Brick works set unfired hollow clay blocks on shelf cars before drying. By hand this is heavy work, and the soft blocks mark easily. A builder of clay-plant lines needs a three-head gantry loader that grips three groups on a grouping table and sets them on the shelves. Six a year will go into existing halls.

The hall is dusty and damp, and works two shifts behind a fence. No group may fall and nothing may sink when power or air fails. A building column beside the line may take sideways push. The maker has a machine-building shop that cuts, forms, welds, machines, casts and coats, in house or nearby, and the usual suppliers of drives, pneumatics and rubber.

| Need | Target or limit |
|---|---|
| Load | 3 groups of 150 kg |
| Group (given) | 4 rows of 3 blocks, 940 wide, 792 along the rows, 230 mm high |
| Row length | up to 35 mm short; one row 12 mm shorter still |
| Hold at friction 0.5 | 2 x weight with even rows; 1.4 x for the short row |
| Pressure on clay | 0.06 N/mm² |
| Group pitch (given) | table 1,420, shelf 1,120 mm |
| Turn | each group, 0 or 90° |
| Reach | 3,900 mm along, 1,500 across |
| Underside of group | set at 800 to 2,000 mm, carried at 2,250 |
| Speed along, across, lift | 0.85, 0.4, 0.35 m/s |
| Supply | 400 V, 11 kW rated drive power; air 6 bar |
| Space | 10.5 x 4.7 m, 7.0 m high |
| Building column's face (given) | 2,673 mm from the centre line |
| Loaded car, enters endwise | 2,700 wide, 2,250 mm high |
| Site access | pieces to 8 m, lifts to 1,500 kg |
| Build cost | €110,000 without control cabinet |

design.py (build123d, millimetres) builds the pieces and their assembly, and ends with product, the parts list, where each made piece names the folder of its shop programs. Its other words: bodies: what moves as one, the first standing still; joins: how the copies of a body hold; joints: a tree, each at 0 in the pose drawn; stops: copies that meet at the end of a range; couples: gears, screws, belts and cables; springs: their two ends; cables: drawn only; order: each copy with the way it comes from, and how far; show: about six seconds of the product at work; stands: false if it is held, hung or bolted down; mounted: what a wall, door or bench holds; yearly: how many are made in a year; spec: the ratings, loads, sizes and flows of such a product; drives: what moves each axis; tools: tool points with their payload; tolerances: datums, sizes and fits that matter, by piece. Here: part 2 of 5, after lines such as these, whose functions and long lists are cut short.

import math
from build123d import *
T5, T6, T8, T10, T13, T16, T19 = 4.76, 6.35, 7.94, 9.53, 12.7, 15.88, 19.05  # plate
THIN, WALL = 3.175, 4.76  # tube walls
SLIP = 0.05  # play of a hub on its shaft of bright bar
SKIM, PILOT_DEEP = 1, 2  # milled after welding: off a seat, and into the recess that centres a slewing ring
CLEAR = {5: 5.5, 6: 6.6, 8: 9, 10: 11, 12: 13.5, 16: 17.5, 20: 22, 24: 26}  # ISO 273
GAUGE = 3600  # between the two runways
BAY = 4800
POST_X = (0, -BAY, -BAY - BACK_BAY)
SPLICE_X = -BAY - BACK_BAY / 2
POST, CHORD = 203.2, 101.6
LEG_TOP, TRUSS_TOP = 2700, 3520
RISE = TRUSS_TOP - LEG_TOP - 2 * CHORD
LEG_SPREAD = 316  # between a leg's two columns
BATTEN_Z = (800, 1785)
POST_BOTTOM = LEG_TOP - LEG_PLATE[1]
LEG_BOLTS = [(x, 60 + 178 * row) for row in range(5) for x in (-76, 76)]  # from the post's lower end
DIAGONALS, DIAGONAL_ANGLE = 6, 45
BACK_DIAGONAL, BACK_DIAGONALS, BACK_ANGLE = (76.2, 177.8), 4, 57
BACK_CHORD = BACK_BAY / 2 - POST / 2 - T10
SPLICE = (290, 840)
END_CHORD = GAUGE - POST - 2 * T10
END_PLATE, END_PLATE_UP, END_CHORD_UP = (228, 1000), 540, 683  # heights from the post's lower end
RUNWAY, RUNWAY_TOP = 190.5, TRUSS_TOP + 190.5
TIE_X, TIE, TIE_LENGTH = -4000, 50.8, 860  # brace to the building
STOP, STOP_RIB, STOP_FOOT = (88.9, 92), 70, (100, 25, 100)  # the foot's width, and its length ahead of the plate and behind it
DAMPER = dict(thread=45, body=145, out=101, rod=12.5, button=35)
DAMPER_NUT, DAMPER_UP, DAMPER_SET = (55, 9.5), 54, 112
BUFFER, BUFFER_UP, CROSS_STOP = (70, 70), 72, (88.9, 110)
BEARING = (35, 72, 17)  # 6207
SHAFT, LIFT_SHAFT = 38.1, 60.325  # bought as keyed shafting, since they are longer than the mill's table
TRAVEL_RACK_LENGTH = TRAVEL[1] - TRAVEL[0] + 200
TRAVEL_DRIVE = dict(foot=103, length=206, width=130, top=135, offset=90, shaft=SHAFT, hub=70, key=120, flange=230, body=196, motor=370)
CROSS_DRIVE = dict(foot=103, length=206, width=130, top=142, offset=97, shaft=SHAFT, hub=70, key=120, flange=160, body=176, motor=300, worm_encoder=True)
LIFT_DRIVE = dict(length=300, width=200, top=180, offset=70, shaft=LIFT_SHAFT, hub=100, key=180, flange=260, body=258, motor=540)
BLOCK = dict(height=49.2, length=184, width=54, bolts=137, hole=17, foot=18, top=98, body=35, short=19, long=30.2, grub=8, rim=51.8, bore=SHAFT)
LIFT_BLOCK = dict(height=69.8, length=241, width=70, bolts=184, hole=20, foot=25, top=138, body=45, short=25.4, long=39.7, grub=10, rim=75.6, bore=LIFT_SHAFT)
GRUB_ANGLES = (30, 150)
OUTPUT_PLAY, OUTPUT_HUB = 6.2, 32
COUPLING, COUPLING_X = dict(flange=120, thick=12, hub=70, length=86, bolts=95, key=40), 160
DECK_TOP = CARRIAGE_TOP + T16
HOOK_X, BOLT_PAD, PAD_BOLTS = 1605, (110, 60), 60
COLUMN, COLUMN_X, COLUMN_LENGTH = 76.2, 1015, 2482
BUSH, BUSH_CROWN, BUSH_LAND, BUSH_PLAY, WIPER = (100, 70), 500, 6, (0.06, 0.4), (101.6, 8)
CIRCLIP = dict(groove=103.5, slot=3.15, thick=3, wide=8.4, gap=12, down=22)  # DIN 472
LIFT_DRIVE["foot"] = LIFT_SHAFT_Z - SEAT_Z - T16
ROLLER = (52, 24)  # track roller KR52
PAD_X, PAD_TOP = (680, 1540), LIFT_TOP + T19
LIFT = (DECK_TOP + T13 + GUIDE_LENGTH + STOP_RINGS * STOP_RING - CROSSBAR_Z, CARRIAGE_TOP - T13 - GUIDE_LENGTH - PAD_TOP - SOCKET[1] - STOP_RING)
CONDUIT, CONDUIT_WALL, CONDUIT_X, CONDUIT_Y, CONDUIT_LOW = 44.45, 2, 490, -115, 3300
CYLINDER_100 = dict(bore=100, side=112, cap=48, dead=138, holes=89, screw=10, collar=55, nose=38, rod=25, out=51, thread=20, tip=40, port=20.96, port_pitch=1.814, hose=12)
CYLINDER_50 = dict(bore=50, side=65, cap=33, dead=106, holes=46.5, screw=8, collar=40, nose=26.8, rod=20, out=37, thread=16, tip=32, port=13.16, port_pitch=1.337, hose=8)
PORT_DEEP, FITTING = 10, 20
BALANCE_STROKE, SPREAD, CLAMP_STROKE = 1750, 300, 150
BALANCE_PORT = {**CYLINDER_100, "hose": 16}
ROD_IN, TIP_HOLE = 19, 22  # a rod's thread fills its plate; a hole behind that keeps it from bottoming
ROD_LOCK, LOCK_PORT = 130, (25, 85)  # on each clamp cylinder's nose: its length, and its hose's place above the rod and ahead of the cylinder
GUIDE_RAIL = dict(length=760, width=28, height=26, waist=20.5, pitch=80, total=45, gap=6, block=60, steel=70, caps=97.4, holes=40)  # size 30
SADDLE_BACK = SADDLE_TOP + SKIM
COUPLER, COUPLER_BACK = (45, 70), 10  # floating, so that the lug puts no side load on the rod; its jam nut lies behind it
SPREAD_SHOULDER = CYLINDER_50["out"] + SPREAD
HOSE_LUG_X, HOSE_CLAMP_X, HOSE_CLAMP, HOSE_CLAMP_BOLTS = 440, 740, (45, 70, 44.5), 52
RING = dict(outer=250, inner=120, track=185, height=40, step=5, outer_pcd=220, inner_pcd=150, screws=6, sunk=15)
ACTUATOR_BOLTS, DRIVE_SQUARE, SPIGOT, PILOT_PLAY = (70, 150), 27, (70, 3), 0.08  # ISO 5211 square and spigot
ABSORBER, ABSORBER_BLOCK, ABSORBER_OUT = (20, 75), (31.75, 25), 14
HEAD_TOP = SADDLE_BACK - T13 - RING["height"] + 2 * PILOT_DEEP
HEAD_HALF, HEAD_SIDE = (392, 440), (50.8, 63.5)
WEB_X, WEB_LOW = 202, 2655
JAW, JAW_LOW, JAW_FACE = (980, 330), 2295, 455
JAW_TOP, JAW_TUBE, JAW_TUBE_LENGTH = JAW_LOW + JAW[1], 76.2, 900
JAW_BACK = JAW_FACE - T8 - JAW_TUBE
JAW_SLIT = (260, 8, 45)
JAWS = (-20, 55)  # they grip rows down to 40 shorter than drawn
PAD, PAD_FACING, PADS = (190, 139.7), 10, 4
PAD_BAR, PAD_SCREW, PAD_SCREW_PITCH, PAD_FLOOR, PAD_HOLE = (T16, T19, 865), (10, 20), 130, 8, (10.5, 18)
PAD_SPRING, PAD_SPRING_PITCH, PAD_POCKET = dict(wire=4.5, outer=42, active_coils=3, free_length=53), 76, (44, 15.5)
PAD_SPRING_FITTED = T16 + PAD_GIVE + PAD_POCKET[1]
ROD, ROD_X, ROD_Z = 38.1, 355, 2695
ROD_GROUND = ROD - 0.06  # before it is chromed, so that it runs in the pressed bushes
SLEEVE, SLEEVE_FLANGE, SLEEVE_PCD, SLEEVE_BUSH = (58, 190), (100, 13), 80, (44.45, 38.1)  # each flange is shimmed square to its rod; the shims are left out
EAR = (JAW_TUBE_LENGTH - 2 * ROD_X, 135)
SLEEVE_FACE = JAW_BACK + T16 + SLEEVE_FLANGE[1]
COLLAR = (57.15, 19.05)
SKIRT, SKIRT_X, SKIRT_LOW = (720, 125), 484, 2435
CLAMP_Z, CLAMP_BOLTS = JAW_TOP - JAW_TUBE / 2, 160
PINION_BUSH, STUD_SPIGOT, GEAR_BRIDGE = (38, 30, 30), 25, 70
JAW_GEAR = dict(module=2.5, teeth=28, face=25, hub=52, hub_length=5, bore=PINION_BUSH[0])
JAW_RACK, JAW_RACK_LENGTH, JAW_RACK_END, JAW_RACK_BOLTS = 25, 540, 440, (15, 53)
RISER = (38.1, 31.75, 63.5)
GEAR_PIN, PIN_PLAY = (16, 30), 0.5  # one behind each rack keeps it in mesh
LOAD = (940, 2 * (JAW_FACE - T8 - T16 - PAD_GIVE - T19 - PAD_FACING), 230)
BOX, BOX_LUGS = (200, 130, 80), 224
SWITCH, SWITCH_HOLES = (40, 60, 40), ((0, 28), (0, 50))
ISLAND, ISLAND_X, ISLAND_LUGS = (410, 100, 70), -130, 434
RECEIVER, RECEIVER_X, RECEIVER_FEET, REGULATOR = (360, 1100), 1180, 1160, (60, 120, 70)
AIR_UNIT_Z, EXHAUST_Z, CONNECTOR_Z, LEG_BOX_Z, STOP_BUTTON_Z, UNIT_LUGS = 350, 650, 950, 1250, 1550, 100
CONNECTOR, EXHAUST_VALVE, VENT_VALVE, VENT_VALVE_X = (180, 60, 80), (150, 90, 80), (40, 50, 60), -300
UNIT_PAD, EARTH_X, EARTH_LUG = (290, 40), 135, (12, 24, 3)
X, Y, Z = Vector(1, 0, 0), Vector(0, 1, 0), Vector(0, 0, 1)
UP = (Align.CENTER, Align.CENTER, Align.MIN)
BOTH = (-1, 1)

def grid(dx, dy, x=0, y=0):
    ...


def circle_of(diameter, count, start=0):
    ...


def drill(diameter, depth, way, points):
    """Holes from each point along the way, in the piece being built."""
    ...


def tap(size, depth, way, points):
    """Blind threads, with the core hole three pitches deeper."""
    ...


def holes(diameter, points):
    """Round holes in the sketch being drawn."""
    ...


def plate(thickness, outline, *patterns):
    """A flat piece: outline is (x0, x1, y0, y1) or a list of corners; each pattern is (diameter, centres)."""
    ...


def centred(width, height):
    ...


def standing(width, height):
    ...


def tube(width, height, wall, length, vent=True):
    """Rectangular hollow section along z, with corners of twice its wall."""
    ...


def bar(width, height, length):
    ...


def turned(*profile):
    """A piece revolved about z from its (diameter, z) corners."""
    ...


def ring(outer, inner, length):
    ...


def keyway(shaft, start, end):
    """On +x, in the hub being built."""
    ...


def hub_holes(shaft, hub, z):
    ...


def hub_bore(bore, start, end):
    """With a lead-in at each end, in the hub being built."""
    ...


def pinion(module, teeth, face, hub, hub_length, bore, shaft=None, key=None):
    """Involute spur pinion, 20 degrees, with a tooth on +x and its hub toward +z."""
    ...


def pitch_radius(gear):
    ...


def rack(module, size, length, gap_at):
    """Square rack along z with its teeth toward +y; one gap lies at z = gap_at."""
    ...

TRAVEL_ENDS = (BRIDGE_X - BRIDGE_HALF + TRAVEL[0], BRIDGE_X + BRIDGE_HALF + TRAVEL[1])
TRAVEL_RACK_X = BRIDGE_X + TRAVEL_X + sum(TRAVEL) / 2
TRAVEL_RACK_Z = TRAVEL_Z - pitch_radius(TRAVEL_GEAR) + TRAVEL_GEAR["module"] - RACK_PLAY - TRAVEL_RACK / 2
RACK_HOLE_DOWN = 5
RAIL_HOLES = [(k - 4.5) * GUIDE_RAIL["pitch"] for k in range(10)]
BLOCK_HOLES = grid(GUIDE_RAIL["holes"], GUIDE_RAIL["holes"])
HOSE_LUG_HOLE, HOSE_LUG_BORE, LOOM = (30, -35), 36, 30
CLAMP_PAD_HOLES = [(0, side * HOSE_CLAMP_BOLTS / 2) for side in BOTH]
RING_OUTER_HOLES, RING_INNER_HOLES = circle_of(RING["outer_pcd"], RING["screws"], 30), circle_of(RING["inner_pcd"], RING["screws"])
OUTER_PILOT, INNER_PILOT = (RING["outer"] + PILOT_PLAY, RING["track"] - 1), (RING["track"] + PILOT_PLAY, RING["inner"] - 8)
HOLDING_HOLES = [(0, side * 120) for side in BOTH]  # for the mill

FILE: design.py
def head_plate_blank():
    with BuildPart() as part:
        with BuildSketch():
            Rectangle(2 * WEB_X, 280)
            RectangleRounded(DRIVE_SQUARE + 0.3, DRIVE_SQUARE + 0.3, 1, mode=Mode.SUBTRACT)
            holes(10, RING_INNER_HOLES)
            holes(CLEAR[8], HOLDING_HOLES)
        extrude(amount=T13)
    return part.part


def make_head_plate():
    """The ring's recess is milled after welding, centred on the square."""
    with BuildPart() as part:
        add(head_plate_blank())
        with Locations((0, 0, T13 - PILOT_DEEP)):
            add(ring(*INNER_PILOT, PILOT_DEEP), mode=Mode.SUBTRACT)
    return part.part


def make_head_web():
    half, low = HEAD_HALF[1] - T10, WEB_LOW - HEAD_TOP
    with BuildPart() as part:
        with BuildSketch():
            Polygon((-half, low), (half, low), (half, 0), (-half, 0), align=None)
            with Locations((-310, low / 2), (310, low / 2)):
                SlotOverall(170, 130, mode=Mode.SUBTRACT)
        extrude(amount=T6, dir=Z)
    return part.part


def make_head_edge():
    half, (side, deep) = HEAD_HALF[0], HEAD_SIDE
    right = [(half - side - 25, -38), (half - side, -deep), (half, -deep), (half, 0)]
    return plate(T10, right + [(-x, y) for x, y in right[::-1]])


def make_head_side():
    return tube(*HEAD_SIDE, THIN, 2 * (HEAD_HALF[1] - T10))


def make_wing():
    """Carries a guide rod and the side skirt; drawn about the rod's height."""
    root, top, low = WEB_X + T6, HEAD_TOP - HEAD_SIDE[1] - ROD_Z, SKIRT_LOW + SKIRT[1] - 30 - ROD_Z
    corners = [(root, WEB_LOW - ROD_Z), (385, -60), (SKIRT_X - 35, low), (SKIRT_X, low), (SKIRT_X, low + 45), (410, 0), (HEAD_HALF[0] - 6, top), (root, top)]
    return plate(T10, corners, (ROD + 0.4, [(ROD_X, 0)]))


def make_skirt():
    return plate(T5, standing(*SKIRT))


JAW_GEAR_Z = JAW_TOP + RISER[1]
JAW_RACK_X = pitch_radius(JAW_GEAR) - JAW_GEAR["module"] + JAW_RACK / 2
GEAR_BRIDGE_Z = JAW_GEAR_Z + GEAR_PIN[1] - PIN_PLAY
GEAR_PIN_X = [k * (JAW_RACK_X + (JAW_RACK + GEAR_PIN[0]) / 2 + PIN_PLAY) for k in BOTH]


def make_gear_bridge():
    return plate(T19, centred(2 * WEB_X, GEAR_BRIDGE), (12, [(x, 0) for x in GEAR_PIN_X]), (STUD_SPIGOT + 0.2, [(0, 0)]))


STUD = (PINION_BUSH[1] - 0.03, PINION_BUSH[2] + PIN_PLAY)


def make_pinion_stud():  # welded on the bridge's upper side
    across, length = STUD
    end = length + T19
    with BuildPart() as part:
        add(turned((0, 0), (across - 2, 0), (across, 1), (across, length), (STUD_SPIGOT, length), (STUD_SPIGOT, end - 2), (STUD_SPIGOT - 4, end), (0, end)))
        tap(12, 24, Z, [(0, 0, 0)])
    return part.part


ROD_HALF = SLEEVE_FACE + JAWS[1]


def make_guide_rod():
    with BuildPart() as part:
        Cylinder(ROD_GROUND / 2, 2 * ROD_HALF)
        for end in BOTH:
            tap(12, 24, -end * Z, [(0, 0, end * ROD_HALF)])
    return part.part


def make_rod_washer():
    return ring(55, CLEAR[12], T6)


def make_pinion_washer():  # thin, so that the rod lock passes under its bolt's head
    return ring(55, CLEAR[12], THIN)


def make_jaw_plate():
    (width, height), (slit, wide, deep) = JAW, JAW_SLIT
    return plate(T8, [(-width / 2, 0), (slit - wide / 2, 0), (slit - wide / 2, deep), (slit + wide / 2, deep), (slit + wide / 2, 0), (width / 2, 0), (width / 2, height), (-width / 2, height)])


def make_jaw_tube():
    return tube(JAW_TUBE, JAW_TUBE, THIN, JAW_TUBE_LENGTH)


SLEEVE_HOLES = circle_of(SLEEVE_PCD, 4, 45)


def make_jaw_ear():
    up = ROD_Z - JAW_TOP
    corners = [(-EAR[0] / 2, 0), (EAR[0] / 2, 0), (EAR[0] / 2, EAR[1] - 25), (55, EAR[1]), (-55, EAR[1]), (-EAR[0] / 2, EAR[1] - 25)]
    return plate(T16, corners, (SLEEVE[0] + 1, [(0, up)]), (10, [(x, up + y) for x, y in SLEEVE_HOLES]))


def make_inner_gusset():
    return plate(T10, [(0, 0), (JAW_TUBE, 0), (JAW_TUBE, 15), (25, EAR[1] - 25), (0, EAR[1] - 25)])


def make_outer_gusset():
    return plate(T10, [(0, -JAW_TUBE), (JAW_TUBE, -JAW_TUBE), (JAW_TUBE, 15), (25, EAR[1] - 25), (0, EAR[1] - 25)])


CLAMP_HOLES = [(side * CLAMP_BOLTS / 2, 0) for side in BOTH]


def make_clamp_block():
    return plate(T19, centred(200, 54), (12, CLAMP_HOLES), (TIP_HOLE, [(0, 0)]))


def make_cylinder_flange():
    return plate(T13, centred(200, 122), (CYLINDER_100["collar"] + 1, [(0, 0)]), (CLEAR[10], grid(CYLINDER_100["holes"], CYLINDER_100["holes"])), (CLEAR[12], CLAMP_HOLES))


def make_pull_plate():
    return plate(T19, centred(200, 54), (20, [(0, 0)]), (CLEAR[12], CLAMP_HOLES))


JAW_RACK_HOLE = 3


def make_rack_riser():
    width, height, length = RISER
    with BuildPart() as part:
        add(bar(*RISER))
        tap(8, 20, -Y, [(0, height / 2, z - 2) for z in JAW_RACK_BOLTS])
    return part.part


def make_jaw_rack():
    with BuildPart() as part:
        add(rack(JAW_GEAR["module"], JAW_RACK, JAW_RACK_LENGTH, JAW_RACK_END))
        drill(CLEAR[8], JAW_RACK, X, [(-JAW_RACK / 2, -JAW_RACK_HOLE, z) for z in JAW_RACK_BOLTS])
    return part.part


def make_jaw_pinion():
    return pinion(**JAW_GEAR)


SLEEVE_BORE, SLEEVE_SEAT = 41, SLEEVE_BUSH[0]


def make_jaw_sleeve():
    (outer, length), (flange, thick), seat, deep = SLEEVE, SLEEVE_FLANGE, SLEEVE_SEAT, SLEEVE_BUSH[1]
    inside = [(seat + 1.5, 0), (seat, 0.75), (seat, deep), (SLEEVE_BORE, deep)]
    with BuildPart() as part:
        add(turned((flange - 2, 0), (flange, 1), (flange, thick), (outer, thick), (outer, length - 1), (outer - 2, length), *[(d, length - z) for d, z in inside], *inside[::-1]))
        drill(CLEAR[10], thick, Z, [(x, y, 0) for x, y in SLEEVE_HOLES])
    return part.part


PAD_XS = [(k - (PADS - 1) / 2) * LOAD[0] / PADS for k in range(PADS)]
PAD_SCREWS, PAD_SPRINGS = [(side * PAD_SCREW_PITCH / 2, 0) for side in BOTH], [(0, side * PAD_SPRING_PITCH / 2) for side in BOTH]


def make_pad_bar():  # takes the pads' screws, so that the jaw's outside stays plain, and ends the pads' way
    with BuildPart() as part:
        add(bar(*PAD_BAR))
        drill(8, T16, X, [(-T16 / 2, 0, PAD_BAR[2] / 2 + middle + x) for middle in PAD_XS for x, _ in PAD_SCREWS])
    return part.part


def make_pad_carrier():
    """Its back, with the springs' pockets, lies on z = 0."""
    with BuildPart() as part:
        add(bar(*PAD, T19))
        drill(*PAD_POCKET, Z, [(x, y, 0) for x, y in PAD_SPRINGS])
        with Locations(*[(x, y, T19) for x, y in PAD_SCREWS]):
            CounterBoreHole(PAD_HOLE[0] / 2, PAD_HOLE[1] / 2, T19 - PAD_FLOOR)
    return part.part


def make_jaw_pad():
    return plate(PAD_FACING, centred(*PAD), (PAD_HOLE[1], PAD_SCREWS))


def make_pad_spring():
    return ring(PAD_SPRING["outer"], PAD_SPRING["outer"] - 2 * PAD_SPRING["wire"], PAD_SPRING_FITTED)


def make_block_group():
    width, depth, height = LOAD
    with BuildPart() as part:
        Box(*LOAD, align=UP)
        for z in (0, height):  # the joints between the blocks
            with Locations((0, 0, z)):
                with GridLocations(width / PADS, 1, PADS - 1, 1):
                    Box(3, depth, 8, mode=Mode.SUBTRACT)
                with GridLocations(1, depth / 3, 1, 2):
                    Box(width, 3, 8, mode=Mode.SUBTRACT)
        with Locations(*[(x, y, height / 2) for x, y in grid(width, depth / 3)]):
            Box(8, 3, height, mode=Mode.SUBTRACT)
    return part.part


# ================================================================ bought units
def motor_sockets(length, body, motor, worm_encoder=False, **rest):
    """The mouths of a motor's cable gland and of its encoder's socket, as (x, z)."""
    start = length / 2 + 35
    return (start + 0.3 * motor, body / 2 + 60), (-length / 2 - 28 if worm_encoder else start + motor + 20, 45)


def gearmotor(foot, length, width, top, offset, shaft, flange, body, motor, worm_encoder=False, **output):
    """Right-angle gearbox round its output on z, foot toward -y, with a finned brake motor along +x, and an encoder on its cowl or on the worm's far end."""
    motor_plane = Plane((length / 2, offset, 0), Y, X)
    with BuildPart() as part:
        with BuildSketch():
            with Locations((0, (top - foot) / 2)):
                RectangleRounded(length, top + foot, 22)
        extrude(amount=width / 2, both=True)
        fillet(part.faces().filter_by(Plane.XY).edges(), 6)
        Cylinder(0.9 * shaft + 20, width + 12)
        with Locations((0, 7 - foot)):
            Box(length - 20, 14, width + 80)
        with Locations(Plane((0, offset, 0), Y, X).location):
            Cylinder(0.3 * width, length + 16)
        with Locations(motor_plane.location):
            Cone(0.36 * width, 0.3 * flange, 35, align=UP)
        with Locations(motor_plane.offset(35).location):
            Cylinder(flange / 2, 22, align=UP)
        with BuildSketch(motor_plane.offset(57)):
            Circle(body / 2 - 13)
            with PolarLocations(body / 2 - 8, 20):
                Rectangle(14, 4)
        extrude(amount=0.55 * motor - 22)
        with Locations(motor_plane.offset(35 + 0.55 * motor).location):
            Cylinder(body / 2, 0.45 * motor, align=UP)
        fillet(part.faces().sort_by(Axis.X)[-1].edges(), 0.12 * body)
        with BuildSketch(motor_plane.offset(35 + motor)):  # the cowl's air slots
            with GridLocations(1, 0.1 * body, 1, 7):
                Rectangle(body, 0.06 * body)
            Circle(0.36 * body, mode=Mode.INTERSECT)
        extrude(amount=-4, mode=Mode.SUBTRACT)
        with Locations(motor_plane.offset(-length - 8 if worm_encoder else 35 + motor).location):
            Cylinder(29, 80)  # encoder
        with Locations((length / 2 + 35 + 0.3 * motor, offset, body / 2 + 10)):
            Box(0.3 * motor, 0.5 * body, 60)  # terminal box
        for (x, z), size in zip(motor_sockets(length, body, motor, worm_encoder), (30, 16)):
            with Locations((x, offset, z - 12)):
                Cylinder(size / 2, 24)
        Cylinder(shaft / 2 + 12.1, 2 * width, mode=Mode.SUBTRACT)
        drill(CLEAR[12] if shaft < 50 else CLEAR[16], 14, Y, [(x, -foot, z) for x, z in grid(length - 56, width + 48)])
    return part.part


def output_screws(drive):
    return drive["width"] / 2 + OUTPUT_PLAY + OUTPUT_HUB / 2


def hollow_shaft(drive):
    """The gearbox's keyed output, with two set screws in its longer end."""
    shaft, hub, end = drive["shaft"], drive["hub"], drive["width"] / 2 + OUTPUT_PLAY
    outer, first, last = shaft + 24, -end - 5, end + OUTPUT_HUB
    with BuildPart() as part:
        add(turned((0, first), (outer + 8, first), (outer + 8, -end), (outer, -end), (outer, end), (hub, end), (hub, last), (0, last)))
        hub_bore(shaft + SLIP, first, last)
        keyway(shaft, first, last)
        hub_holes(shaft, hub, output_screws(drive))
    return part.part


COUPLING_SCREWS = [side * (COUPLING["length"] / 2 + COUPLING["thick"]) / 2 for side in BOTH]


def make_shaft_coupling():  # both halves and their four bolts as one piece
    flange, thick, hub, end = COUPLING["flange"], COUPLING["thick"], COUPLING["hub"], COUPLING["length"] / 2
    half = [(flange - 3, 0), (flange, 1.5), (flange, thick), (hub, thick), (hub, end), (0, end)]
    with BuildPart() as part:
        add(turned(*[(d, -z) for d, z in half[:0:-1]], *half))
        with BuildSketch():
            with Locations(*circle_of(COUPLING["bolts"], 4, 45)):
                RegularPolygon(8, 6, major_radius=False)
        extrude(amount=thick + 8, both=True)
        hub_bore(SHAFT + SLIP, -end, end)
        keyway(SHAFT, -end, end)
        for z in COUPLING_SCREWS:
            hub_holes(SHAFT, hub, z)
    return part.part


def square_key(size, length):
    with BuildPart() as part:
        Box(size, size, length)
    return part.part


def make_travel_gearmotor():
    return gearmotor(**TRAVEL_DRIVE)


def make_travel_output():
    return hollow_shaft(TRAVEL_DRIVE)


def make_cross_gearmotor():
    return gearmotor(**CROSS_DRIVE)


def make_cross_output():
    return hollow_shaft(CROSS_DRIVE)


def make_lift_gearmotor():
    return gearmotor(**LIFT_DRIVE)


def make_lift_output():
    return hollow_shaft(LIFT_DRIVE)


def pillow_block(height, length, width, bolts, hole, foot, top, body, rim, **insert):
    """Housing with its outer ring, about the shaft on z; the foot faces -y."""
    hub = top - height
    with BuildPart() as part:
        with BuildSketch(Plane((0, -height, 0), X, Y)):
            RectangleRounded(length, width, 0.3 * width)
            holes(hole, [(side * bolts / 2, 0) for side in BOTH])
        extrude(amount=foot)
        with BuildSketch():
            Circle(hub)
            Polygon((-1.05 * hub, foot - height), (1.05 * hub, foot - height), (hub, 0), (-hub, 0), align=None)
        extrude(amount=body / 2, both=True)
        Cylinder(rim / 2 + 0.05, width, mode=Mode.SUBTRACT)
        Cylinder(rim / 2 + 4.05, 10.1, mode=Mode.SUBTRACT)  # ball track
    return part.part


def insert_ring(block):
    bore, rim, short, long = block["bore"], block["rim"], block["short"], block["long"]
    with BuildPart() as part:
        add(turned((bore, -short), (rim, -short), (rim, -5), (rim + 8, -5), (rim + 8, 5), (rim, 5), (rim, long), (bore, long)))
        for centre, way in grubs(block):
            drill(block["grub"], rim / 2, way, [centre])
    return part.part


def grubs(block):
    """Where each grub screw's line leaves the shaft's axis, and its way out."""
    return [((block["long"] - block["grub"]) * Z, X.rotate(Axis.Z, angle)) for angle in GRUB_ANGLES]


def make_pillow_block():
    return pillow_block(**BLOCK)


def make_pillow_block_ring():
    return insert_ring(BLOCK)


def make_lift_pillow_block():
    return pillow_block(**LIFT_BLOCK)


def make_lift_pillow_block_ring():
    return insert_ring(LIFT_BLOCK)


def make_wheel_bearing_inner():
    bore, _, wide = BEARING
    return turned((bore, 0), (47, 0), (47, 5), (53, 5), (53, wide - 5), (47, wide - 5), (47, wide), (bore, wide))


def make_wheel_bearing_outer():
    _, outer, wide = BEARING
    return turned((47.1, 0.5), (62, 0.5), (62, 0), (outer, 0), (outer, wide), (62, wide), (62, wide - 0.5), (47.1, wide - 0.5), (47.1, wide - 4.95), (53.1, wide - 4.95), (53.1, 4.95), (47.1, 4.95))


def make_roller_stud():
    wide = ROLLER[1]
    return turned((0, -wide - 2), (36, -wide - 2), (36, 1 - wide), (30, 1 - wide), (30, -3), (36, -3), (36, 0), (20, 0), (20, 40), (0, 40))


def make_roller():
    outer, wide = ROLLER
    return turned((36.2, -wide - 1), (outer, -wide - 1), (outer, -1), (36.2, -1), (36.2, -3.05), (30.1, -3.05), (30.1, 1.05 - wide), (36.2, 1.05 - wide))


def cylinder_body(stroke, bore, side, cap, dead, holes, screw, collar, nose, rod, port, **rest):
    """Front face on z = 0, rod toward +z, ports toward +y."""
    length = dead + stroke
    with BuildPart() as part:
        with Locations((0, 0, -cap / 2), (0, 0, cap / 2 - length)):
            Box(side, side, cap)
        fillet(part.edges().filter_by(Axis.Z), side * 0.1)
        with BuildSketch(Plane.XY.offset(-cap)):
            RectangleRounded(side - 3, side - 3, side * 0.12)
            with PolarLocations(side / 2 - 1.5, 4):
                Rectangle(5, side / 9, mode=Mode.SUBTRACT)  # sensor slots
        extrude(amount=2 * cap - length)
        with Locations((0, 0, -length - 4)):
            Cylinder(collar / 2, length + 4 + nose, align=UP)
        drill(bore, length - 2 * cap, -Z, [(0, 0, -cap)])
        drill(rod + 0.2, cap + nose, -Z, [(0, 0, nose)])
        drill(screw, 16, -Z, [(x, y, 0) for x, y in grid(holes, holes)])
        drill(screw, 16, Z, [(x, y, -length) for x, y in grid(holes, holes)])
        drill(port, PORT_DEEP, -Y, [(0, side / 2, z) for z in (-cap / 2, cap / 2 - length)])
    return part.part


def ports(size, stroke):
    """The mouths of a cylinder's front and rear port."""
    return [Vector(0, size["side"] / 2, z) for z in (-size["cap"] / 2, size["cap"] / 2 - size["dead"] - stroke)]


def fitting(size, throttle=False):
    """Straight push-in fitting, with its thread toward -z; a throttle's setting screw stands on its side."""
    port, hose = size["port"], size["hose"]
    with BuildPart() as part:
        add(turned((0, 2 - PORT_DEEP), (port, 2 - PORT_DEEP), (port, 0), (hose + 7, 0), (hose + 7, FITTING), (0, FITTING)))
        with BuildSketch():
            RegularPolygon(round(port + 3) / 2, 6, major_radius=False)
        extrude(amount=7)
        if throttle:
            with Locations(Plane((0, 0, 13.5), z_dir=Y).location):
                Cylinder(4.5, hose + 8, align=UP)
        drill(hose - 3, FITTING + PORT_DEEP, -Z, [(0, 0, FITTING)])
    return part.part


def make_large_fitting():
    return fitting(CYLINDER_100, throttle=True)


def make_balance_fitting():
    return fitting(BALANCE_PORT)


def make_small_fitting():
    return fitting(CYLINDER_50, throttle=True)


def make_silencer():
    port = CYLINDER_100["port"]
    return turned((13, 2 - PORT_DEEP), (port, 2 - PORT_DEEP), (port, 0), (26, 0), (26, 7), (22, 7), (17, 34), (0, 34), (0, 30), (13, 30))


def cylinder_rod(size, stroke, drawn_out, shoulder):
    """Piston and rod in the body's coordinates, so far drawn out, with the rod's shoulder at that z."""
    back = size["cap"] - size["dead"] - stroke + drawn_out
    front, end = back + size["dead"] - 2 * size["cap"], shoulder + size["tip"]
    piston, rod, thread = size["bore"] - 0.2, size["rod"], size["thread"]
    return turned((0, back), (piston, back), (piston, front), (rod, front), (rod, shoulder), (thread, shoulder), (thread, end - 1), (thread - 2, end), (0, end))


BALANCE_SHOULDER = DECK_TOP - PAD_TOP - CYLINDER_100["tip"] + ROD_IN
CLAMP_FACE = JAW_BACK - T19 - T13 - CYLINDER_100["dead"] - CLAMP_STROKE
CLAMP_SHOULDER = CLAMP_FACE + JAW_BACK - 2 * T19 - CYLINDER_100["tip"] + ROD_IN


def make_balance_cylinder():
    return cylinder_body(BALANCE_STROKE, **CYLINDER_100)


def make_balance_rod():
    return cylinder_rod(CYLINDER_100, BALANCE_STROKE, LIFT[1] + 10, BALANCE_SHOULDER)


def make_spread_cylinder():
    return cylinder_body(SPREAD, **CYLINDER_50)


def make_spread_rod():
    return cylinder_rod(CYLINDER_50, SPREAD, SPREAD, SPREAD_SHOULDER)


def make_rod_coupler():  # its ball and sliding plate aren't drawn
    (across, length), thread, tip = COUPLER, CYLINDER_50["thread"], CYLINDER_50["tip"]
    with BuildPart() as part:
        add(turned((0, 0), (across - 4, 0), (across, 2), (across, length - 14), (thread, length - 14), (thread, length + tip - 1), (thread - 2, length + tip), (0, length + tip)))
        with BuildSketch(Plane.XY.offset(length)):
            RegularPolygon(15, 6, major_radius=False)
        extrude(amount=-14)
        drill(thread, tip, Z, [(0, 0, 0)])
    return part.part


def make_clamp_cylinder():
    return cylinder_body(CLAMP_STROKE, **CYLINDER_100)


def make_clamp_rod():
    return cylinder_rod(CYLINDER_100, CLAMP_STROKE, -2 * JAWS[0], CLAMP_SHOULDER)


def make_rod_lock():  # in the cylinder's coordinates; its springs and clamping sleeve aren't drawn
    side, (up, ahead) = CYLINDER_100["side"], LOCK_PORT
    screws = grid(CYLINDER_100["holes"], CYLINDER_100["holes"])
    with BuildPart() as part:
        with BuildSketch():
            RectangleRounded(side, side, side * 0.1)
        extrude(amount=ROD_LOCK)
        with Locations(Plane((-up, side / 2, ahead), z_dir=Y).location):
            Cylinder(7, FITTING, align=UP)
        drill(CYLINDER_100["collar"] + 1, CYLINDER_100["nose"] + 1, Z, [(0, 0, 0)])
        drill(CYLINDER_100["rod"] + 0.2, ROD_LOCK, Z, [(0, 0, 0)])
        drill(CLEAR[10], T13, Z, [(x, y, 0) for x, y in screws])
        drill(18, ROD_LOCK, Z, [(x, y, T13) for x, y in screws])
    return part.part


def rail_section(play):
    wide, waist, high = GUIDE_RAIL["width"] / 2 + play, GUIDE_RAIL["waist"] / 2 + play, GUIDE_RAIL["height"]
    half = [(wide, 0), (wide, 0.45 * high), (waist, 0.58 * high), (waist, 0.68 * high), (wide, 0.8 * high), (wide, high + play)]
    return half + [(-y, z) for y, z in half[::-1]]


def make_spread_rail():
    with BuildPart() as part:
        with BuildSketch(Plane.YZ):
            Polygon(*rail_section(0), align=None)
        extrude(amount=GUIDE_RAIL["length"] / 2, both=True)
        with Locations(*[(x, 0, GUIDE_RAIL["height"]) for x in RAIL_HOLES]):
            CounterBoreHole(4.5, 7, 12)
    return part.part


def make_spread_block():
    total, gap, wide = GUIDE_RAIL["total"], GUIDE_RAIL["gap"], GUIDE_RAIL["block"]
    with BuildPart() as part:
        with Locations((0, 0, gap)):
            Box(GUIDE_RAIL["steel"], wide, total - gap, align=UP)
            Box(GUIDE_RAIL["caps"], wide - 2, total - gap - 2, align=UP)
        with BuildSketch(Plane.YZ):
            Polygon(*rail_section(0.1), align=None)
        extrude(amount=GUIDE_RAIL["caps"], both=True, mode=Mode.SUBTRACT)
        drill(8, 10, -Z, [(x, y, total) for x, y in BLOCK_HOLES])
    return part.part


def ring_track(play):
    track, middle = RING["track"] + play, RING["height"] / 2
    return [(track, middle - 7), (track + 14, middle), (track, middle + 7)]


def make_slewing_ring_outer():
    track, high = RING["track"] + 0.2, RING["height"]
    with BuildPart() as part:
        add(turned((track, RING["step"]), *ring_track(0.2), (track, high), (RING["outer"], high), (RING["outer"], RING["step"])))
        drill(10, 22, -Z, [(x, y, high) for x, y in RING_OUTER_HOLES])
    return part.part


def make_slewing_ring_inner():
    high = RING["height"] - RING["step"]
    with BuildPart() as part:
        add(turned((RING["track"], 0), *ring_track(0), (RING["track"], high), (RING["inner"], high), (RING["inner"], 0)))
        with Locations(*[(x, y, high) for x, y in RING_INNER_HOLES]):
            CounterBoreHole(5.5, 9, RING["sunk"])
    return part.part


ACTUATOR_AXIS, STOP_CAM, OVERRUN = 100, (48, 16, 20), 2
ACTUATOR_PORTS = [Vector(side * 16, 59, ACTUATOR_AXIS) for side in BOTH]  # G1/4


def make_turn_actuator():
    with BuildPart() as part:
        with BuildSketch():
            RectangleRounded(ACTUATOR_BOLTS[0] + 30, ACTUATOR_BOLTS[1] + 30, 12)
            holes(CLEAR[10], grid(*ACTUATOR_BOLTS))
        extrude(amount=14)
        Cylinder(45, 45, align=UP)
        Cylinder(SPIGOT[0] / 2, 2 * SPIGOT[1])
        with BuildSketch(Plane.YZ):
            with Locations((0, ACTUATOR_AXIS)):
                RectangleRounded(118, 130, 24)
        extrude(amount=105, both=True)
        with Locations(Plane((0, 0, ACTUATOR_AXIS), Y, X).location):
            Cylinder(56, 260)  # end caps
        with Locations((0, 0, ACTUATOR_AXIS + 65)):
            Cylinder(30, 25, align=UP)
        with BuildSketch(Plane.XY.offset(ACTUATOR_AXIS + 90)):
            RectangleRounded(140, 100, 10)  # switch box
        extrude(amount=85)
        drill(CYLINDER_50["port"], PORT_DEEP, -Y, ACTUATOR_PORTS)
        add(turned((0, -SPIGOT[1]), (40.2, -SPIGOT[1]), (40.2, 59.9), (60.2, 59.9), (60.2, 140.1), (0, 140.1)), mode=Mode.SUBTRACT)
        reach, wide, high = STOP_CAM
        with BuildSketch(Plane.XY.offset(140.1)):  # the room in which the stop cam swings
            Polygon((0, 0), *[(X * 2 * reach).rotate(Axis.Z, angle) for angle in (-OVERRUN, 45, 90 + OVERRUN)], align=None)
            for angle in (-OVERRUN, 90 + OVERRUN):
                Rectangle(2 * reach, wide, rotation=angle, align=(Align.MIN, Align.CENTER))
            Circle(reach + 2, mode=Mode.INTERSECT)
        extrude(amount=-high - 0.2, mode=Mode.SUBTRACT)
    return part.part


def make_turn_shaft():
    shoulder = HEAD_TOP - SADDLE_BACK + 1
    with BuildPart() as part:
        add(turned((0, shoulder), (40, shoulder), (40, 60), (60, 60), (60, 140), (0, 140)))
        with BuildSketch(Plane.XY.offset(shoulder)):
            RectangleRounded(DRIVE_SQUARE, DRIVE_SQUARE, 2)
        extrude(amount=-T13 - 1)
        with Locations((0, 0, 140)):
            Box(*STOP_CAM, align=(Align.MIN, Align.CENTER, Align.MAX))
    return part.part


def make_shock_absorber():  # its stop face on z = 0, with the rod pushed in
    thread, length = ABSORBER
    return turned((0, -length), (thread - 2, -length), (thread, 1 - length), (thread, -4), (thread - 3, -3), (thread - 3, 0), (0, 0))


def lock_nut(size, flats, thick):
    with BuildPart() as part:
        with BuildSketch():
            RegularPolygon(flats / 2, 6, major_radius=False)
            Circle(size / 2, mode=Mode.SUBTRACT)
        extrude(amount=thick)
    return part.part


def make_absorber_nut():
    return lock_nut(ABSORBER[0], 24, 6)


def make_travel_absorber():  # its button's face on z = 0, with the rod out; body and rod are one piece
    thread, out, rod, button = (DAMPER[size] for size in ("thread", "out", "rod", "button"))
    end = -out - DAMPER["body"]
    return turned((0, end), (thread - 3, end), (thread, end + 1.5), (thread, -out - 1), (thread - 2, -out), (rod, -out), (rod, -22), (button, -22), (button, -1), (button - 2, 0), (0, 0))


def make_travel_absorber_nut():
    return lock_nut(DAMPER["thread"], *DAMPER_NUT)


def make_buffer_plate():
    return turned((0, -12), (12, -12), (12, 0), (BUFFER[0], 0), (BUFFER[0], 3), (0, 3))


def make_buffer():
    with BuildPart() as part:
        with Locations((0, 0, 3)):
            Cylinder(BUFFER[0] / 2, BUFFER[1] - 3, align=UP)
        fillet(part.edges().sort_by(Axis.Z)[-1], 6)
    return part.part


def make_wiper():
    outer, high = WIPER
    return turned((COLUMN, high - 2), (COLUMN + 8, 0), (outer, 0), (outer, high), (COLUMN, high))


def make_circlip():
    outer, wide = CIRCLIP["groove"] / 2, CIRCLIP["wide"]
    with BuildPart() as part:
        with BuildSketch():
            Circle(outer)
            holes(2 * (outer - wide), [(0, 0)])
            Rectangle(CIRCLIP["gap"], 2 * outer, align=(Align.CENTER, Align.MAX), mode=Mode.SUBTRACT)
            holes(3.5, [(side * CIRCLIP["gap"] * 0.8, 0.65 * wide - outer) for side in BOTH])  # for the pliers
        extrude(amount=CIRCLIP["thick"])
    return part.part


GREASE_NIPPLE_D = 8  # thread, major diameter
GREASE_NIPPLE_DEEP = 5.5  # length of the thread
GREASE_NIPPLE_AF = 9  # hexagon, across flats
GREASE_NIPPLE_BODY = 3  # height of the hexagon
GREASE_NIPPLE_ANGLE = 0  # the head's lean from the thread's axis
GREASE_NIPPLE_Z = 3  # height at which the head's axis leaves the thread's
GREASE_NIPPLE_OUT = 0  # along the head's axis to its foot
GREASE_NIPPLE_HEAD = 6.5  # diameter of the head's bead, which the coupler grips


def make_grease_nipple_nipple():
    lean = math.radians(GREASE_NIPPLE_ANGLE)
    along = (math.sin(lean), 0, math.cos(lean))
    with BuildPart() as nipple:
        Cylinder(GREASE_NIPPLE_D / 2, GREASE_NIPPLE_DEEP, align=(Align.CENTER, Align.CENTER, Align.MAX))
        chamfer(nipple.edges().group_by(Axis.Z)[0], 0.6)
        with BuildSketch():
            RegularPolygon(GREASE_NIPPLE_AF / 2, 6, major_radius=False, rotation=30)  # a flat faces +x
        extrude(amount=GREASE_NIPPLE_BODY)
        with BuildSketch(Plane(origin=(0, 0, GREASE_NIPPLE_Z), x_dir=(along[2], 0, -along[0]), z_dir=(0, -1, 0))):  # half the head
            f = GREASE_NIPPLE_OUT
            Polygon((0, 0), (3, 0), (3, f), (2.45, f + 1.4), (2.45, f + 2.8), (GREASE_NIPPLE_HEAD / 2, f + 3.8), (GREASE_NIPPLE_HEAD / 2, f + 4.9), (1.6, f + 7.5), (0, f + 7.5), align=None)
        revolve(axis=Axis((0, 0, GREASE_NIPPLE_Z), along))
        with Locations(Plane(origin=(0, 0, GREASE_NIPPLE_Z), x_dir=(along[2], 0, -along[0]), z_dir=along).offset(GREASE_NIPPLE_OUT + 7.5)):
            Cylinder(1, 1, mode=Mode.SUBTRACT)
            with Locations((0, 0, -0.9)):
                Sphere(0.9)  # the ball that closes it
        with Locations((0, 0, -GREASE_NIPPLE_DEEP)):
            Cylinder(1.25, GREASE_NIPPLE_DEEP + GREASE_NIPPLE_Z, align=(Align.CENTER, Align.CENTER, Align.MIN), mode=Mode.SUBTRACT)
    return nipple.part


def make_grommet():
    return turned((LOOM, -3), (HOSE_LUG_BORE + 9, -3), (HOSE_LUG_BORE + 9, 0), (HOSE_LUG_BORE, 0), (HOSE_LUG_BORE, T6), (HOSE_LUG_BORE + 9, T6), (HOSE_LUG_BORE + 9, T6 + 3), (LOOM, T6 + 3))


def make_hose_clamp():  # both shells as one piece
    with BuildPart() as part:
        with BuildSketch():
            RectangleRounded(*HOSE_CLAMP[:2], 8)
            holes(CLEAR[6], CLAMP_PAD_HOLES)
        extrude(amount=HOSE_CLAMP[2])
        drill(LOOM, HOSE_CLAMP[0], X, [(-HOSE_CLAMP[0] / 2, 0, HOSE_LUG_HOLE[0] - T6)])
    return part.part


def make_conduit_bush():
    bore = CONDUIT - 2 * CONDUIT_WALL
    return turned((bore - 4, -12), (bore, -12), (bore, 0), (CONDUIT, 0), (CONDUIT, 3), (bore, 3), (bore - 4, 1))


def make_jaw_bush():  # as sold: oversize for a press, which closes its bore by 0.05
    return ring(SLEEVE_BUSH[0] + 0.08, ROD + 0.12, SLEEVE_BUSH[1])


def make_pinion_bush():  # as sold, likewise
    outer, bore, length = PINION_BUSH
    return turned((bore + 0.06, 0), (outer - 1.2, 0), (outer + 0.06, 0.6), (outer + 0.06, length - 0.6), (outer - 1.2, length), (bore + 0.06, length))


def make_set_collar():
    with BuildPart() as part:
        add(ring(COLLAR[0], ROD + 0.04, COLLAR[1]))
        drill(10, COLLAR[0] / 2, X, [(0, 0, COLLAR[1] / 2)])
    return part.part


def shoulder_screw(shoulder, length, size, deep, head, high, key):  # ISO 7379
    with BuildPart() as part:
        add(turned((0, -deep), (size, -deep), (size, 0), (shoulder, 0), (shoulder, length), (head, length), (head, length + high), (0, length + high)))
        with BuildSketch(Plane.XY.offset(length + high)):
            RegularPolygon(key / 2, 6, major_radius=False)
        extrude(amount=-0.6 * high, mode=Mode.SUBTRACT)
    return part.part


def make_gear_pin():
    return shoulder_screw(*GEAR_PIN, 12, 18, 24, 10, 8)

def make_pad_screw():
    return shoulder_screw(*PAD_SCREW, 8, 13, 16, 7, 5)


def lugged_box(size, lugs):
    """A housing on z = 0 with a mounting lug at each end."""
    with BuildPart() as part:
        with BuildSketch():
            RectangleRounded(*size[:2], 8)
        extrude(amount=size[2])
        fillet(part.faces().sort_by(Axis.Z)[-1].edges(), 3)
        with BuildSketch():
            SlotCenterToCenter(lugs, 22)
            holes(CLEAR[6], [(side * lugs / 2, 0) for side in BOTH])
        extrude(amount=4)
    return part.part


GLAND_X = (-60, -20, 20, 60)


def box_with_glands(size, glands):
    with BuildPart() as part:
        add(lugged_box(size, BOX_LUGS))
        with Locations(*[Plane((x, 0, size[2] / 2), X, Y).location for x in glands]):
            Cylinder(18, size[1] + 40)
    return part.part


def make_terminal_box():
    return box_with_glands(BOX, GLAND_X)


def make_base_connector():  # its inserts and latch are left out
    return box_with_glands(CONNECTOR, GLAND_X[1:3])


def make_earth_lug():  # with its serrated washer as one piece
    wide, long, thick = EARTH_LUG
    with BuildPart() as part:
        with BuildSketch():
            SlotCenterPoint((0, 3), (0, 0), wide)
            holes(CLEAR[6], [(0, 0)])
        extrude(amount=thick)
        with Locations(Plane((0, 9, 4.5), z_dir=Y).location):
            Cylinder(4, long - 9, align=UP)
    return part.part


VALVE_X = [36 * (k - 5) for k in range(11)]


def make_valve_island():
    with BuildPart() as part:
        add(lugged_box((*ISLAND[:2], 35), ISLAND_LUGS))
        with Locations(*[(x, 0, 35) for x in VALVE_X]):
            Box(30, ISLAND[1] - 14, ISLAND[2] - 35, align=UP)
    return part.part


def make_emergency_stop_box():
    return lugged_box((68, 68, 54), UNIT_LUGS)


def make_emergency_stop_button():
    return turned((0, 54), (28, 54), (28, 72), (40, 74), (40, 82), (30, 88), (0, 89))


def make_air_service_unit():
    with BuildPart() as part:
        add(lugged_box((60, 90, 70), BOX_LUGS))
        with Locations(Plane((0, 0, 45), Y, X).location):
            Cylinder(22, 190)  # regulator knob and filter bowl
        with Locations((0, 0, 70)):
            Cylinder(20, 18, align=UP)  # gauge
    return part.part


def make_exhaust_valve():
    with BuildPart() as part:
        add(lugged_box(EXHAUST_VALVE, BOX_LUGS))
        with Locations((-40, 0, EXHAUST_VALVE[2])):
            Cylinder(20, 70, align=UP)  # silencer
        with Locations((20, 0, EXHAUST_VALVE[2]), (55, 0, EXHAUST_VALVE[2])):
            Box(30, 60, 35, align=UP)  # the two solenoids
    return part.part


RECEIVER_AXIS = RECEIVER[0] / 2 + 45


def make_air_receiver():
    with BuildPart() as part:
        with Locations(Plane((0, 0, RECEIVER_AXIS), Y, X).location):
            Cylinder(RECEIVER[0] / 2, RECEIVER[1])
        fillet(part.edges().filter_by(GeomType.CIRCLE), 100)
        with Locations((-RECEIVER[1] / 2, 0, RECEIVER_AXIS)):
            Box(*REGULATOR, align=(Align.MAX, Align.CENTER, Align.CENTER))
        with Locations((VENT_VALVE_X, RECEIVER[0] / 2 - 5, RECEIVER_AXIS)):
            Box(*VENT_VALVE, align=(Align.CENTER, Align.MIN, Align.CENTER))
        Box(RECEIVER_FEET + 40, PAD_BOLTS + 30, 5, align=UP)
        with Locations(*[(side * (RECEIVER[1] / 2 - 110), 0, 0) for side in BOTH]):
            Box(6, PAD_BOLTS + 30, 60, align=UP)
        drill(CLEAR[10], 5, Z, [(x, y, 0) for x, y in grid(RECEIVER_FEET, PAD_BOLTS)])
    return part.part


def make_limit_switch():
    """Lies on z = 0 and senses toward -y."""
    with BuildPart() as part:
        with BuildSketch():
            RectangleRounded(*SWITCH[:2], 4, align=(Align.CENTER, Align.MIN))
            holes(CLEAR[5], SWITCH_HOLES)
        extrude(amount=SWITCH[2])
    return part.part


HEX = {6: (10, 4, 5.2, 3.2), 8: (13, 5.3, 6.8, 4), 10: (16, 6.4, 8.4, 5), 12: (18, 7.5, 10.8, 6), 16: (24, 10, 14.8, 8), 20: (30, 12.5, 18, 10), 24: (36, 15, 21.5, 12)}  # flats, head, nut, thin nut
CAP = {5: (8.5, 4), 6: (10, 5), 8: (13, 6), 10: (16, 8)}  # head, key
WASHER = {10: (20, 10.5, 2), 12: (24, 13, 2.5), 16: (30, 17, 3), 20: (37, 21, 3), 24: (44, 25, 4)}


def hex_bolt(size, length):  # ISO 4017
    with BuildPart() as part:
        with BuildSketch():
            RegularPolygon(HEX[size][0] / 2, 6, major_radius=False)
        extrude(amount=HEX[size][1])
        with Locations((0, 0, -length)):
            Cylinder(size / 2, length, align=UP)
    return part.part


def cap_screw(size, length):  # ISO 4762
    head, key = CAP[size]
    with BuildPart() as part:
        add(turned((0, -length), (size, -length), (size, 0), (head, 0), (head, size), (0, size)))
        with BuildSketch(Plane.XY.offset(size)):
            RegularPolygon(key / 2, 6, major_radius=False)
        extrude(amount=-0.55 * size, mode=Mode.SUBTRACT)
    return part.part


def set_screw(size, length):  # ISO 4026
    with BuildPart() as part:
        add(turned((0, -length), (size - 3, -length), (size, 1.5 - length), (size, 0), (0, 0)))
        with BuildSketch():
            RegularPolygon(size / 4, 6, major_radius=False)
        extrude(amount=-0.6 * size, mode=Mode.SUBTRACT)
    return part.part


def nut(size, thin=False):  # ISO 4032, ISO 4035
    with BuildPart() as part:
        with BuildSketch():
            RegularPolygon(HEX[size][0] / 2, 6, major_radius=False)
            Circle(size / 2, mode=Mode.SUBTRACT)
        extrude(amount=HEX[size][3 if thin else 2])
    return part.part


# ================================================================ places, in the order of assembly
PLACES, BODIES, JOINS, PARTS = {}, {"portal": []}, [], {}
LOCKED = ("Cap screw", "Set screw", "Hex bolt", "Gear pin", "Pad screw", "Hex nut M24", "Hex nut M16x1.5")  # the drives shake them
PORTAL_BOLTS = ("Hex bolt M16x240", "Hex bolt M16x40")  # these are only tightened to their torque


def at(x, y, z, w=Z, u=None):
    """The place whose own z points along w and whose own x points along u; a level piece keeps its own y up."""
    return Plane((x, y, z), u or (Z.cross(w) if abs(w.Z) < 0.5 else X), w).location


class Stage:
    """A sub-assembly in its own frame. It numbers the copies and notes their body, joins and way in."""

    def __init__(self, name, body, frame=Location()):
        self.name, self.body, self.frame, self.steps = name, body, frame, []

    def turn(self, way):
        return [round(v, 6) + 0 for v in (self.frame * Pos(way)).position - self.frame.position]

    def copy(self, piece, place, body=None, **joins):
        piece += ", thread lock" * (piece.startswith(LOCKED) and piece not in PORTAL_BOLTS)
        PLACES.setdefault(piece, []).append(self.frame * place)
        name = f"{piece}-{len(PLACES[piece])}"
        BODIES.setdefault(body or self.body, []).append(name)
        for kind, others in joins.items():
            JOINS.extend([name, other, kind] for other in ([others] if isinstance(others, str) else others))
        return name

    def step(self, names, *moves):
        """Each move is a vector, from the copies' place outward."""
        step = {"put": list(names)}
        if len(moves) == 1:
            step.update({"from": self.turn(moves[0].normalized()), "travel": moves[0].length})
        elif moves:
            step["path"] = [self.turn(move) for move in moves]
        self.steps.append(step)
        return list(names)

    def put(self, piece, place, *moves, **more):
        return self.step([self.copy(piece, place, **more)], *moves)[0]

    def put_all(self, piece, places, *moves, **more):
        return self.step([self.copy(piece, place, **more) for place in places], *moves)

    def fasten(self, piece, points, way, travel=None, then=()):
        """Screws or nuts that come from one side; then is the rest of their way out."""
        length = float(piece.rpartition("x")[2]) if "nut" not in piece and "Washer" not in piece else 25
        return self.put_all(piece, [at(*point, way) for point in points], way * (travel or length + 10), *then)

    def unit(self, place, parts, *moves):
        """The fixed and moving parts of a bought unit, as (piece, body) or (piece, body, joins)."""
        return self.step([self.copy(piece, place, body, **(joins[0] if joins else {})) for piece, body, *joins in parts], *moves)

    def add(self, stage, *moves):
        self.steps.append({"group": stage.name, "steps": stage.steps})
        self.step(["@" + stage.name], *moves)


def fit_box(stage, place, parts, lugs=BOX_LUGS):
    """A lugged housing on the unit pad at that place; a terminal box earths the steel under it by a screw of its own."""
    seat, out = place * Pos(0, 0, T10), Plane(place).z_dir
    stage.unit(seat, [(piece, None) for piece in parts], 50 * out)
    stage.put_all("Cap screw M6x12", [seat * Pos(side * lugs / 2, 0, 4) for side in BOTH], 22 * out)
    if "Terminal box" in parts:
        stage.put("Earth lug", seat * Pos(EARTH_X), 20 * out)
        stage.put("Cap screw M6x12", seat * Pos(EARTH_X, 0, EARTH_LUG[2]), 22 * out)


def on_the_leg(z):
    return at(POST_X[1] - LEG_SPREAD / 2, -(GAUGE + POST) / 2, z, -Y, Z)


def build_leg(name, x, side, supply):
    leg = Stage(name, "portal", Pos(x, side * GAUGE / 2))
    base = leg.put("Base plate", at(0, 0, 0))
    columns = [leg.put("Leg column", at(k * LEG_SPREAD / 2, 0, T19), 100 * Z, weld=base) for k in BOTH]
    if supply:
        leg.put_all("Unit pad", [leg.frame.inverse() * on_the_leg(z) for z in (AIR_UNIT_Z, EXHAUST_Z, CONNECTOR_Z, LEG_BOX_Z, STOP_BUTTON_Z)], -50 * Y, weld=columns[0])
    leg.put_all("Leg batten", [at((CHORD - LEG_SPREAD) / 2, 0, z, X) for z in BATTEN_Z], 260 * Y, weld=columns)
    for k, column in zip(BOTH, columns):
        leg.put("Leg cap", at(k * LEG_SPREAD / 2, 0, LEG_TOP - T5), 50 * Z, weld=column)
    leg.put("Leg plate", at(0, side * POST / 2, POST_BOTTOM, side * Y), 50 * side * Y, weld=columns)
    return leg, base


def truss_panel(truss, chord, brace, start, along, length, low, count, angle, rising, ends):
    """Two chords from the point start, welded to the ends, with their diagonals."""
    across, run, slope = Z.cross(along), math.cos(math.radians(angle)), math.sin(math.radians(angle))
    chords = truss.put_all(chord, [at(start.X, start.Y, low + k * (RISE + CHORD), along) for k in (0, 1)], 350 * across, weld=ends)
    for k in range(count):
        middle, lean = start + along * (k + 0.5) * length / count, along * rising * (-1) ** k
        truss.put(brace, at(middle.X, middle.Y, low + (RISE + CHORD) / 2, lean * run + Z * slope, lean * slope - Z * run), 260 * across, weld=chords)
    return chords


def runway(truss, piece, x, chords, before=()):
    halves = []
    for k in BOTH:
        halves.append(truss.put(piece, at(x, 0, TRUSS_TOP + RUNWAY / 2, -X, k * Z), 250 * Z, weld=[*chords, *halves, *before[len(halves):len(halves) + 1]]))
    return halves  # toward -y, toward +y


def fit_post(truss, post, x, side):
    truss.put_all("Post sleeve", [at(x + i, -POST / 2, POST_BOTTOM + z, Y) for i, z in LEG_BOLTS], -250 * Y, weld=post)
    if x != POST_X[1]:
        truss.put("Backing plate", at(x, side * (WALL - POST / 2), POST_BOTTOM, side * Y), 450 * Z, weld=post)


def build_trusses(name, side):
    frame, low, turn = Pos(0, side * GAUGE / 2), LEG_TOP + CHORD / 2, -side * X
    main, back = Stage(name + " main truss", "portal", frame), Stage(name + " back truss", "portal", frame)
    first, middle, splice = main.step([main.copy("End post", at(POST_X[0], 0, POST_BOTTOM, Z, turn)), main.copy("Middle post", at(POST_X[1], 0, POST_BOTTOM)),
                                       main.copy("Splice plate", at(SPLICE_X, 0, TRUSS_TOP - SPLICE[1], X))])
    fit_post(main, first, POST_X[0], side)
    fit_post(main, middle, POST_X[1], side)
    bay = truss_panel(main, "Chord", "Diagonal", X * (POST_X[0] - POST / 2), -X, BAY - POST, low, DIAGONALS, DIAGONAL_ANGLE, -1, [first, middle])
    arm = truss_panel(main, "Back chord", "Back diagonal", X * (POST_X[1] - POST / 2), -X, BACK_CHORD, low, BACK_DIAGONALS, BACK_ANGLE, 1, [middle, splice])
    beams = [runway(main, "Runway channel", POST / 2, bay[1:])]
    beams.append(runway(main, "Back runway channel", POST_X[1] + POST / 2, arm[1:], beams[0]))
    main.put("Runway end", at(POST / 2 + T10 * (side > 0), 0, TRUSS_TOP + RUNWAY / 2, turn), 50 * X, weld=beams[0])
    ends = back.step([back.copy("End post", at(POST_X[2], 0, POST_BOTTOM, Z, turn)), back.copy("Splice plate", at(SPLICE_X, 0, TRUSS_TOP - SPLICE[1], -X))])
    fit_post(back, ends[0], POST_X[2], side)
    tail = truss_panel(back, "Back chord", "Back diagonal", X * (SPLICE_X - T10), -X, BACK_CHORD, low, BACK_DIAGONALS, BACK_ANGLE, 1, ends)
    beams.append(runway(back, "Back runway channel", SPLICE_X, tail[1:]))
    back.put("Runway end", at(POST_X[2] - POST / 2 - T10 * (side < 0), 0, TRUSS_TOP + RUNWAY / 2, turn), -50 * X, weld=beams[2])
    main.put("Rack seat", at(TRAVEL_RACK_X - TRAVEL_RACK_LENGTH / 2, -side * (POST + T13) / 2, TRAVEL_RACK_Z - RACK_HOLE_DOWN, X), -50 * side * Y, weld=bay[1])
    dampers = [travel_stop(back, TRAVEL_ENDS[0] * X + RUNWAY_TOP * Z, X, beams[2]), travel_stop(main, TRAVEL_ENDS[1] * X + RUNWAY_TOP * Z, -X, beams[0])]
    if side < 0:
        tie = main.put("Building tie", at(TIE_X, -WALL, TRUSS_TOP + RUNWAY / 2, -Y), -150 * Y, weld=beams[0][0])
        main.put("Tie plate", at(TIE_X, -WALL - TIE_LENGTH, TRUSS_TOP + RUNWAY / 2, -Y), -50 * Y, weld=tie)
    return main, back, beams, dampers


def travel_stop(truss, face, way, runway_halves):
    """Foot, plate and ribs for a shock absorber whose button stands over that point; gives the absorber's place."""
    back, across = face - way * (DAMPER_SET + T13), Z.cross(way)
    foot = truss.put("Stop foot", at(*back, Z, -way), 50 * Z, weld=runway_halves)
    stop = truss.put("Stop plate", at(*(back + T10 * Z), way), 150 * Z, weld=foot)
    truss.put_all("Stop rib", [at(*(back + T10 * Z + across * edge), across, -way) for edge in (-STOP[0] / 2, STOP[0] / 2 - T10)], 150 * Z, weld=[stop, foot])
    return truss.frame * at(*(face + DAMPER_UP * Z), way)


def fit_damper(site, place):
    way = Plane(place).z_dir
    site.put("Travel absorber", place, -260 * way)
    site.put("Travel absorber nut", place * Pos(0, 0, -DAMPER_SET), 130 * way)
    site.put("Travel absorber nut", place * Pos(0, 0, -DAMPER_SET - T13 - DAMPER_NUT[1]), -140 * way)


def build_end_truss(name, x):
    truss = Stage(name, "portal", Pos(x))
    plates = truss.put_all("End plate", [at(0, k * (GAUGE - POST) / 2, POST_BOTTOM, -k * Y) for k in BOTH])
    truss_panel(truss, "End chord", "Diagonal", -END_CHORD / 2 * Y, Y, END_CHORD, POST_BOTTOM + END_CHORD_UP, 4, DIAGONAL_ANGLE, 1, plates)
    return truss
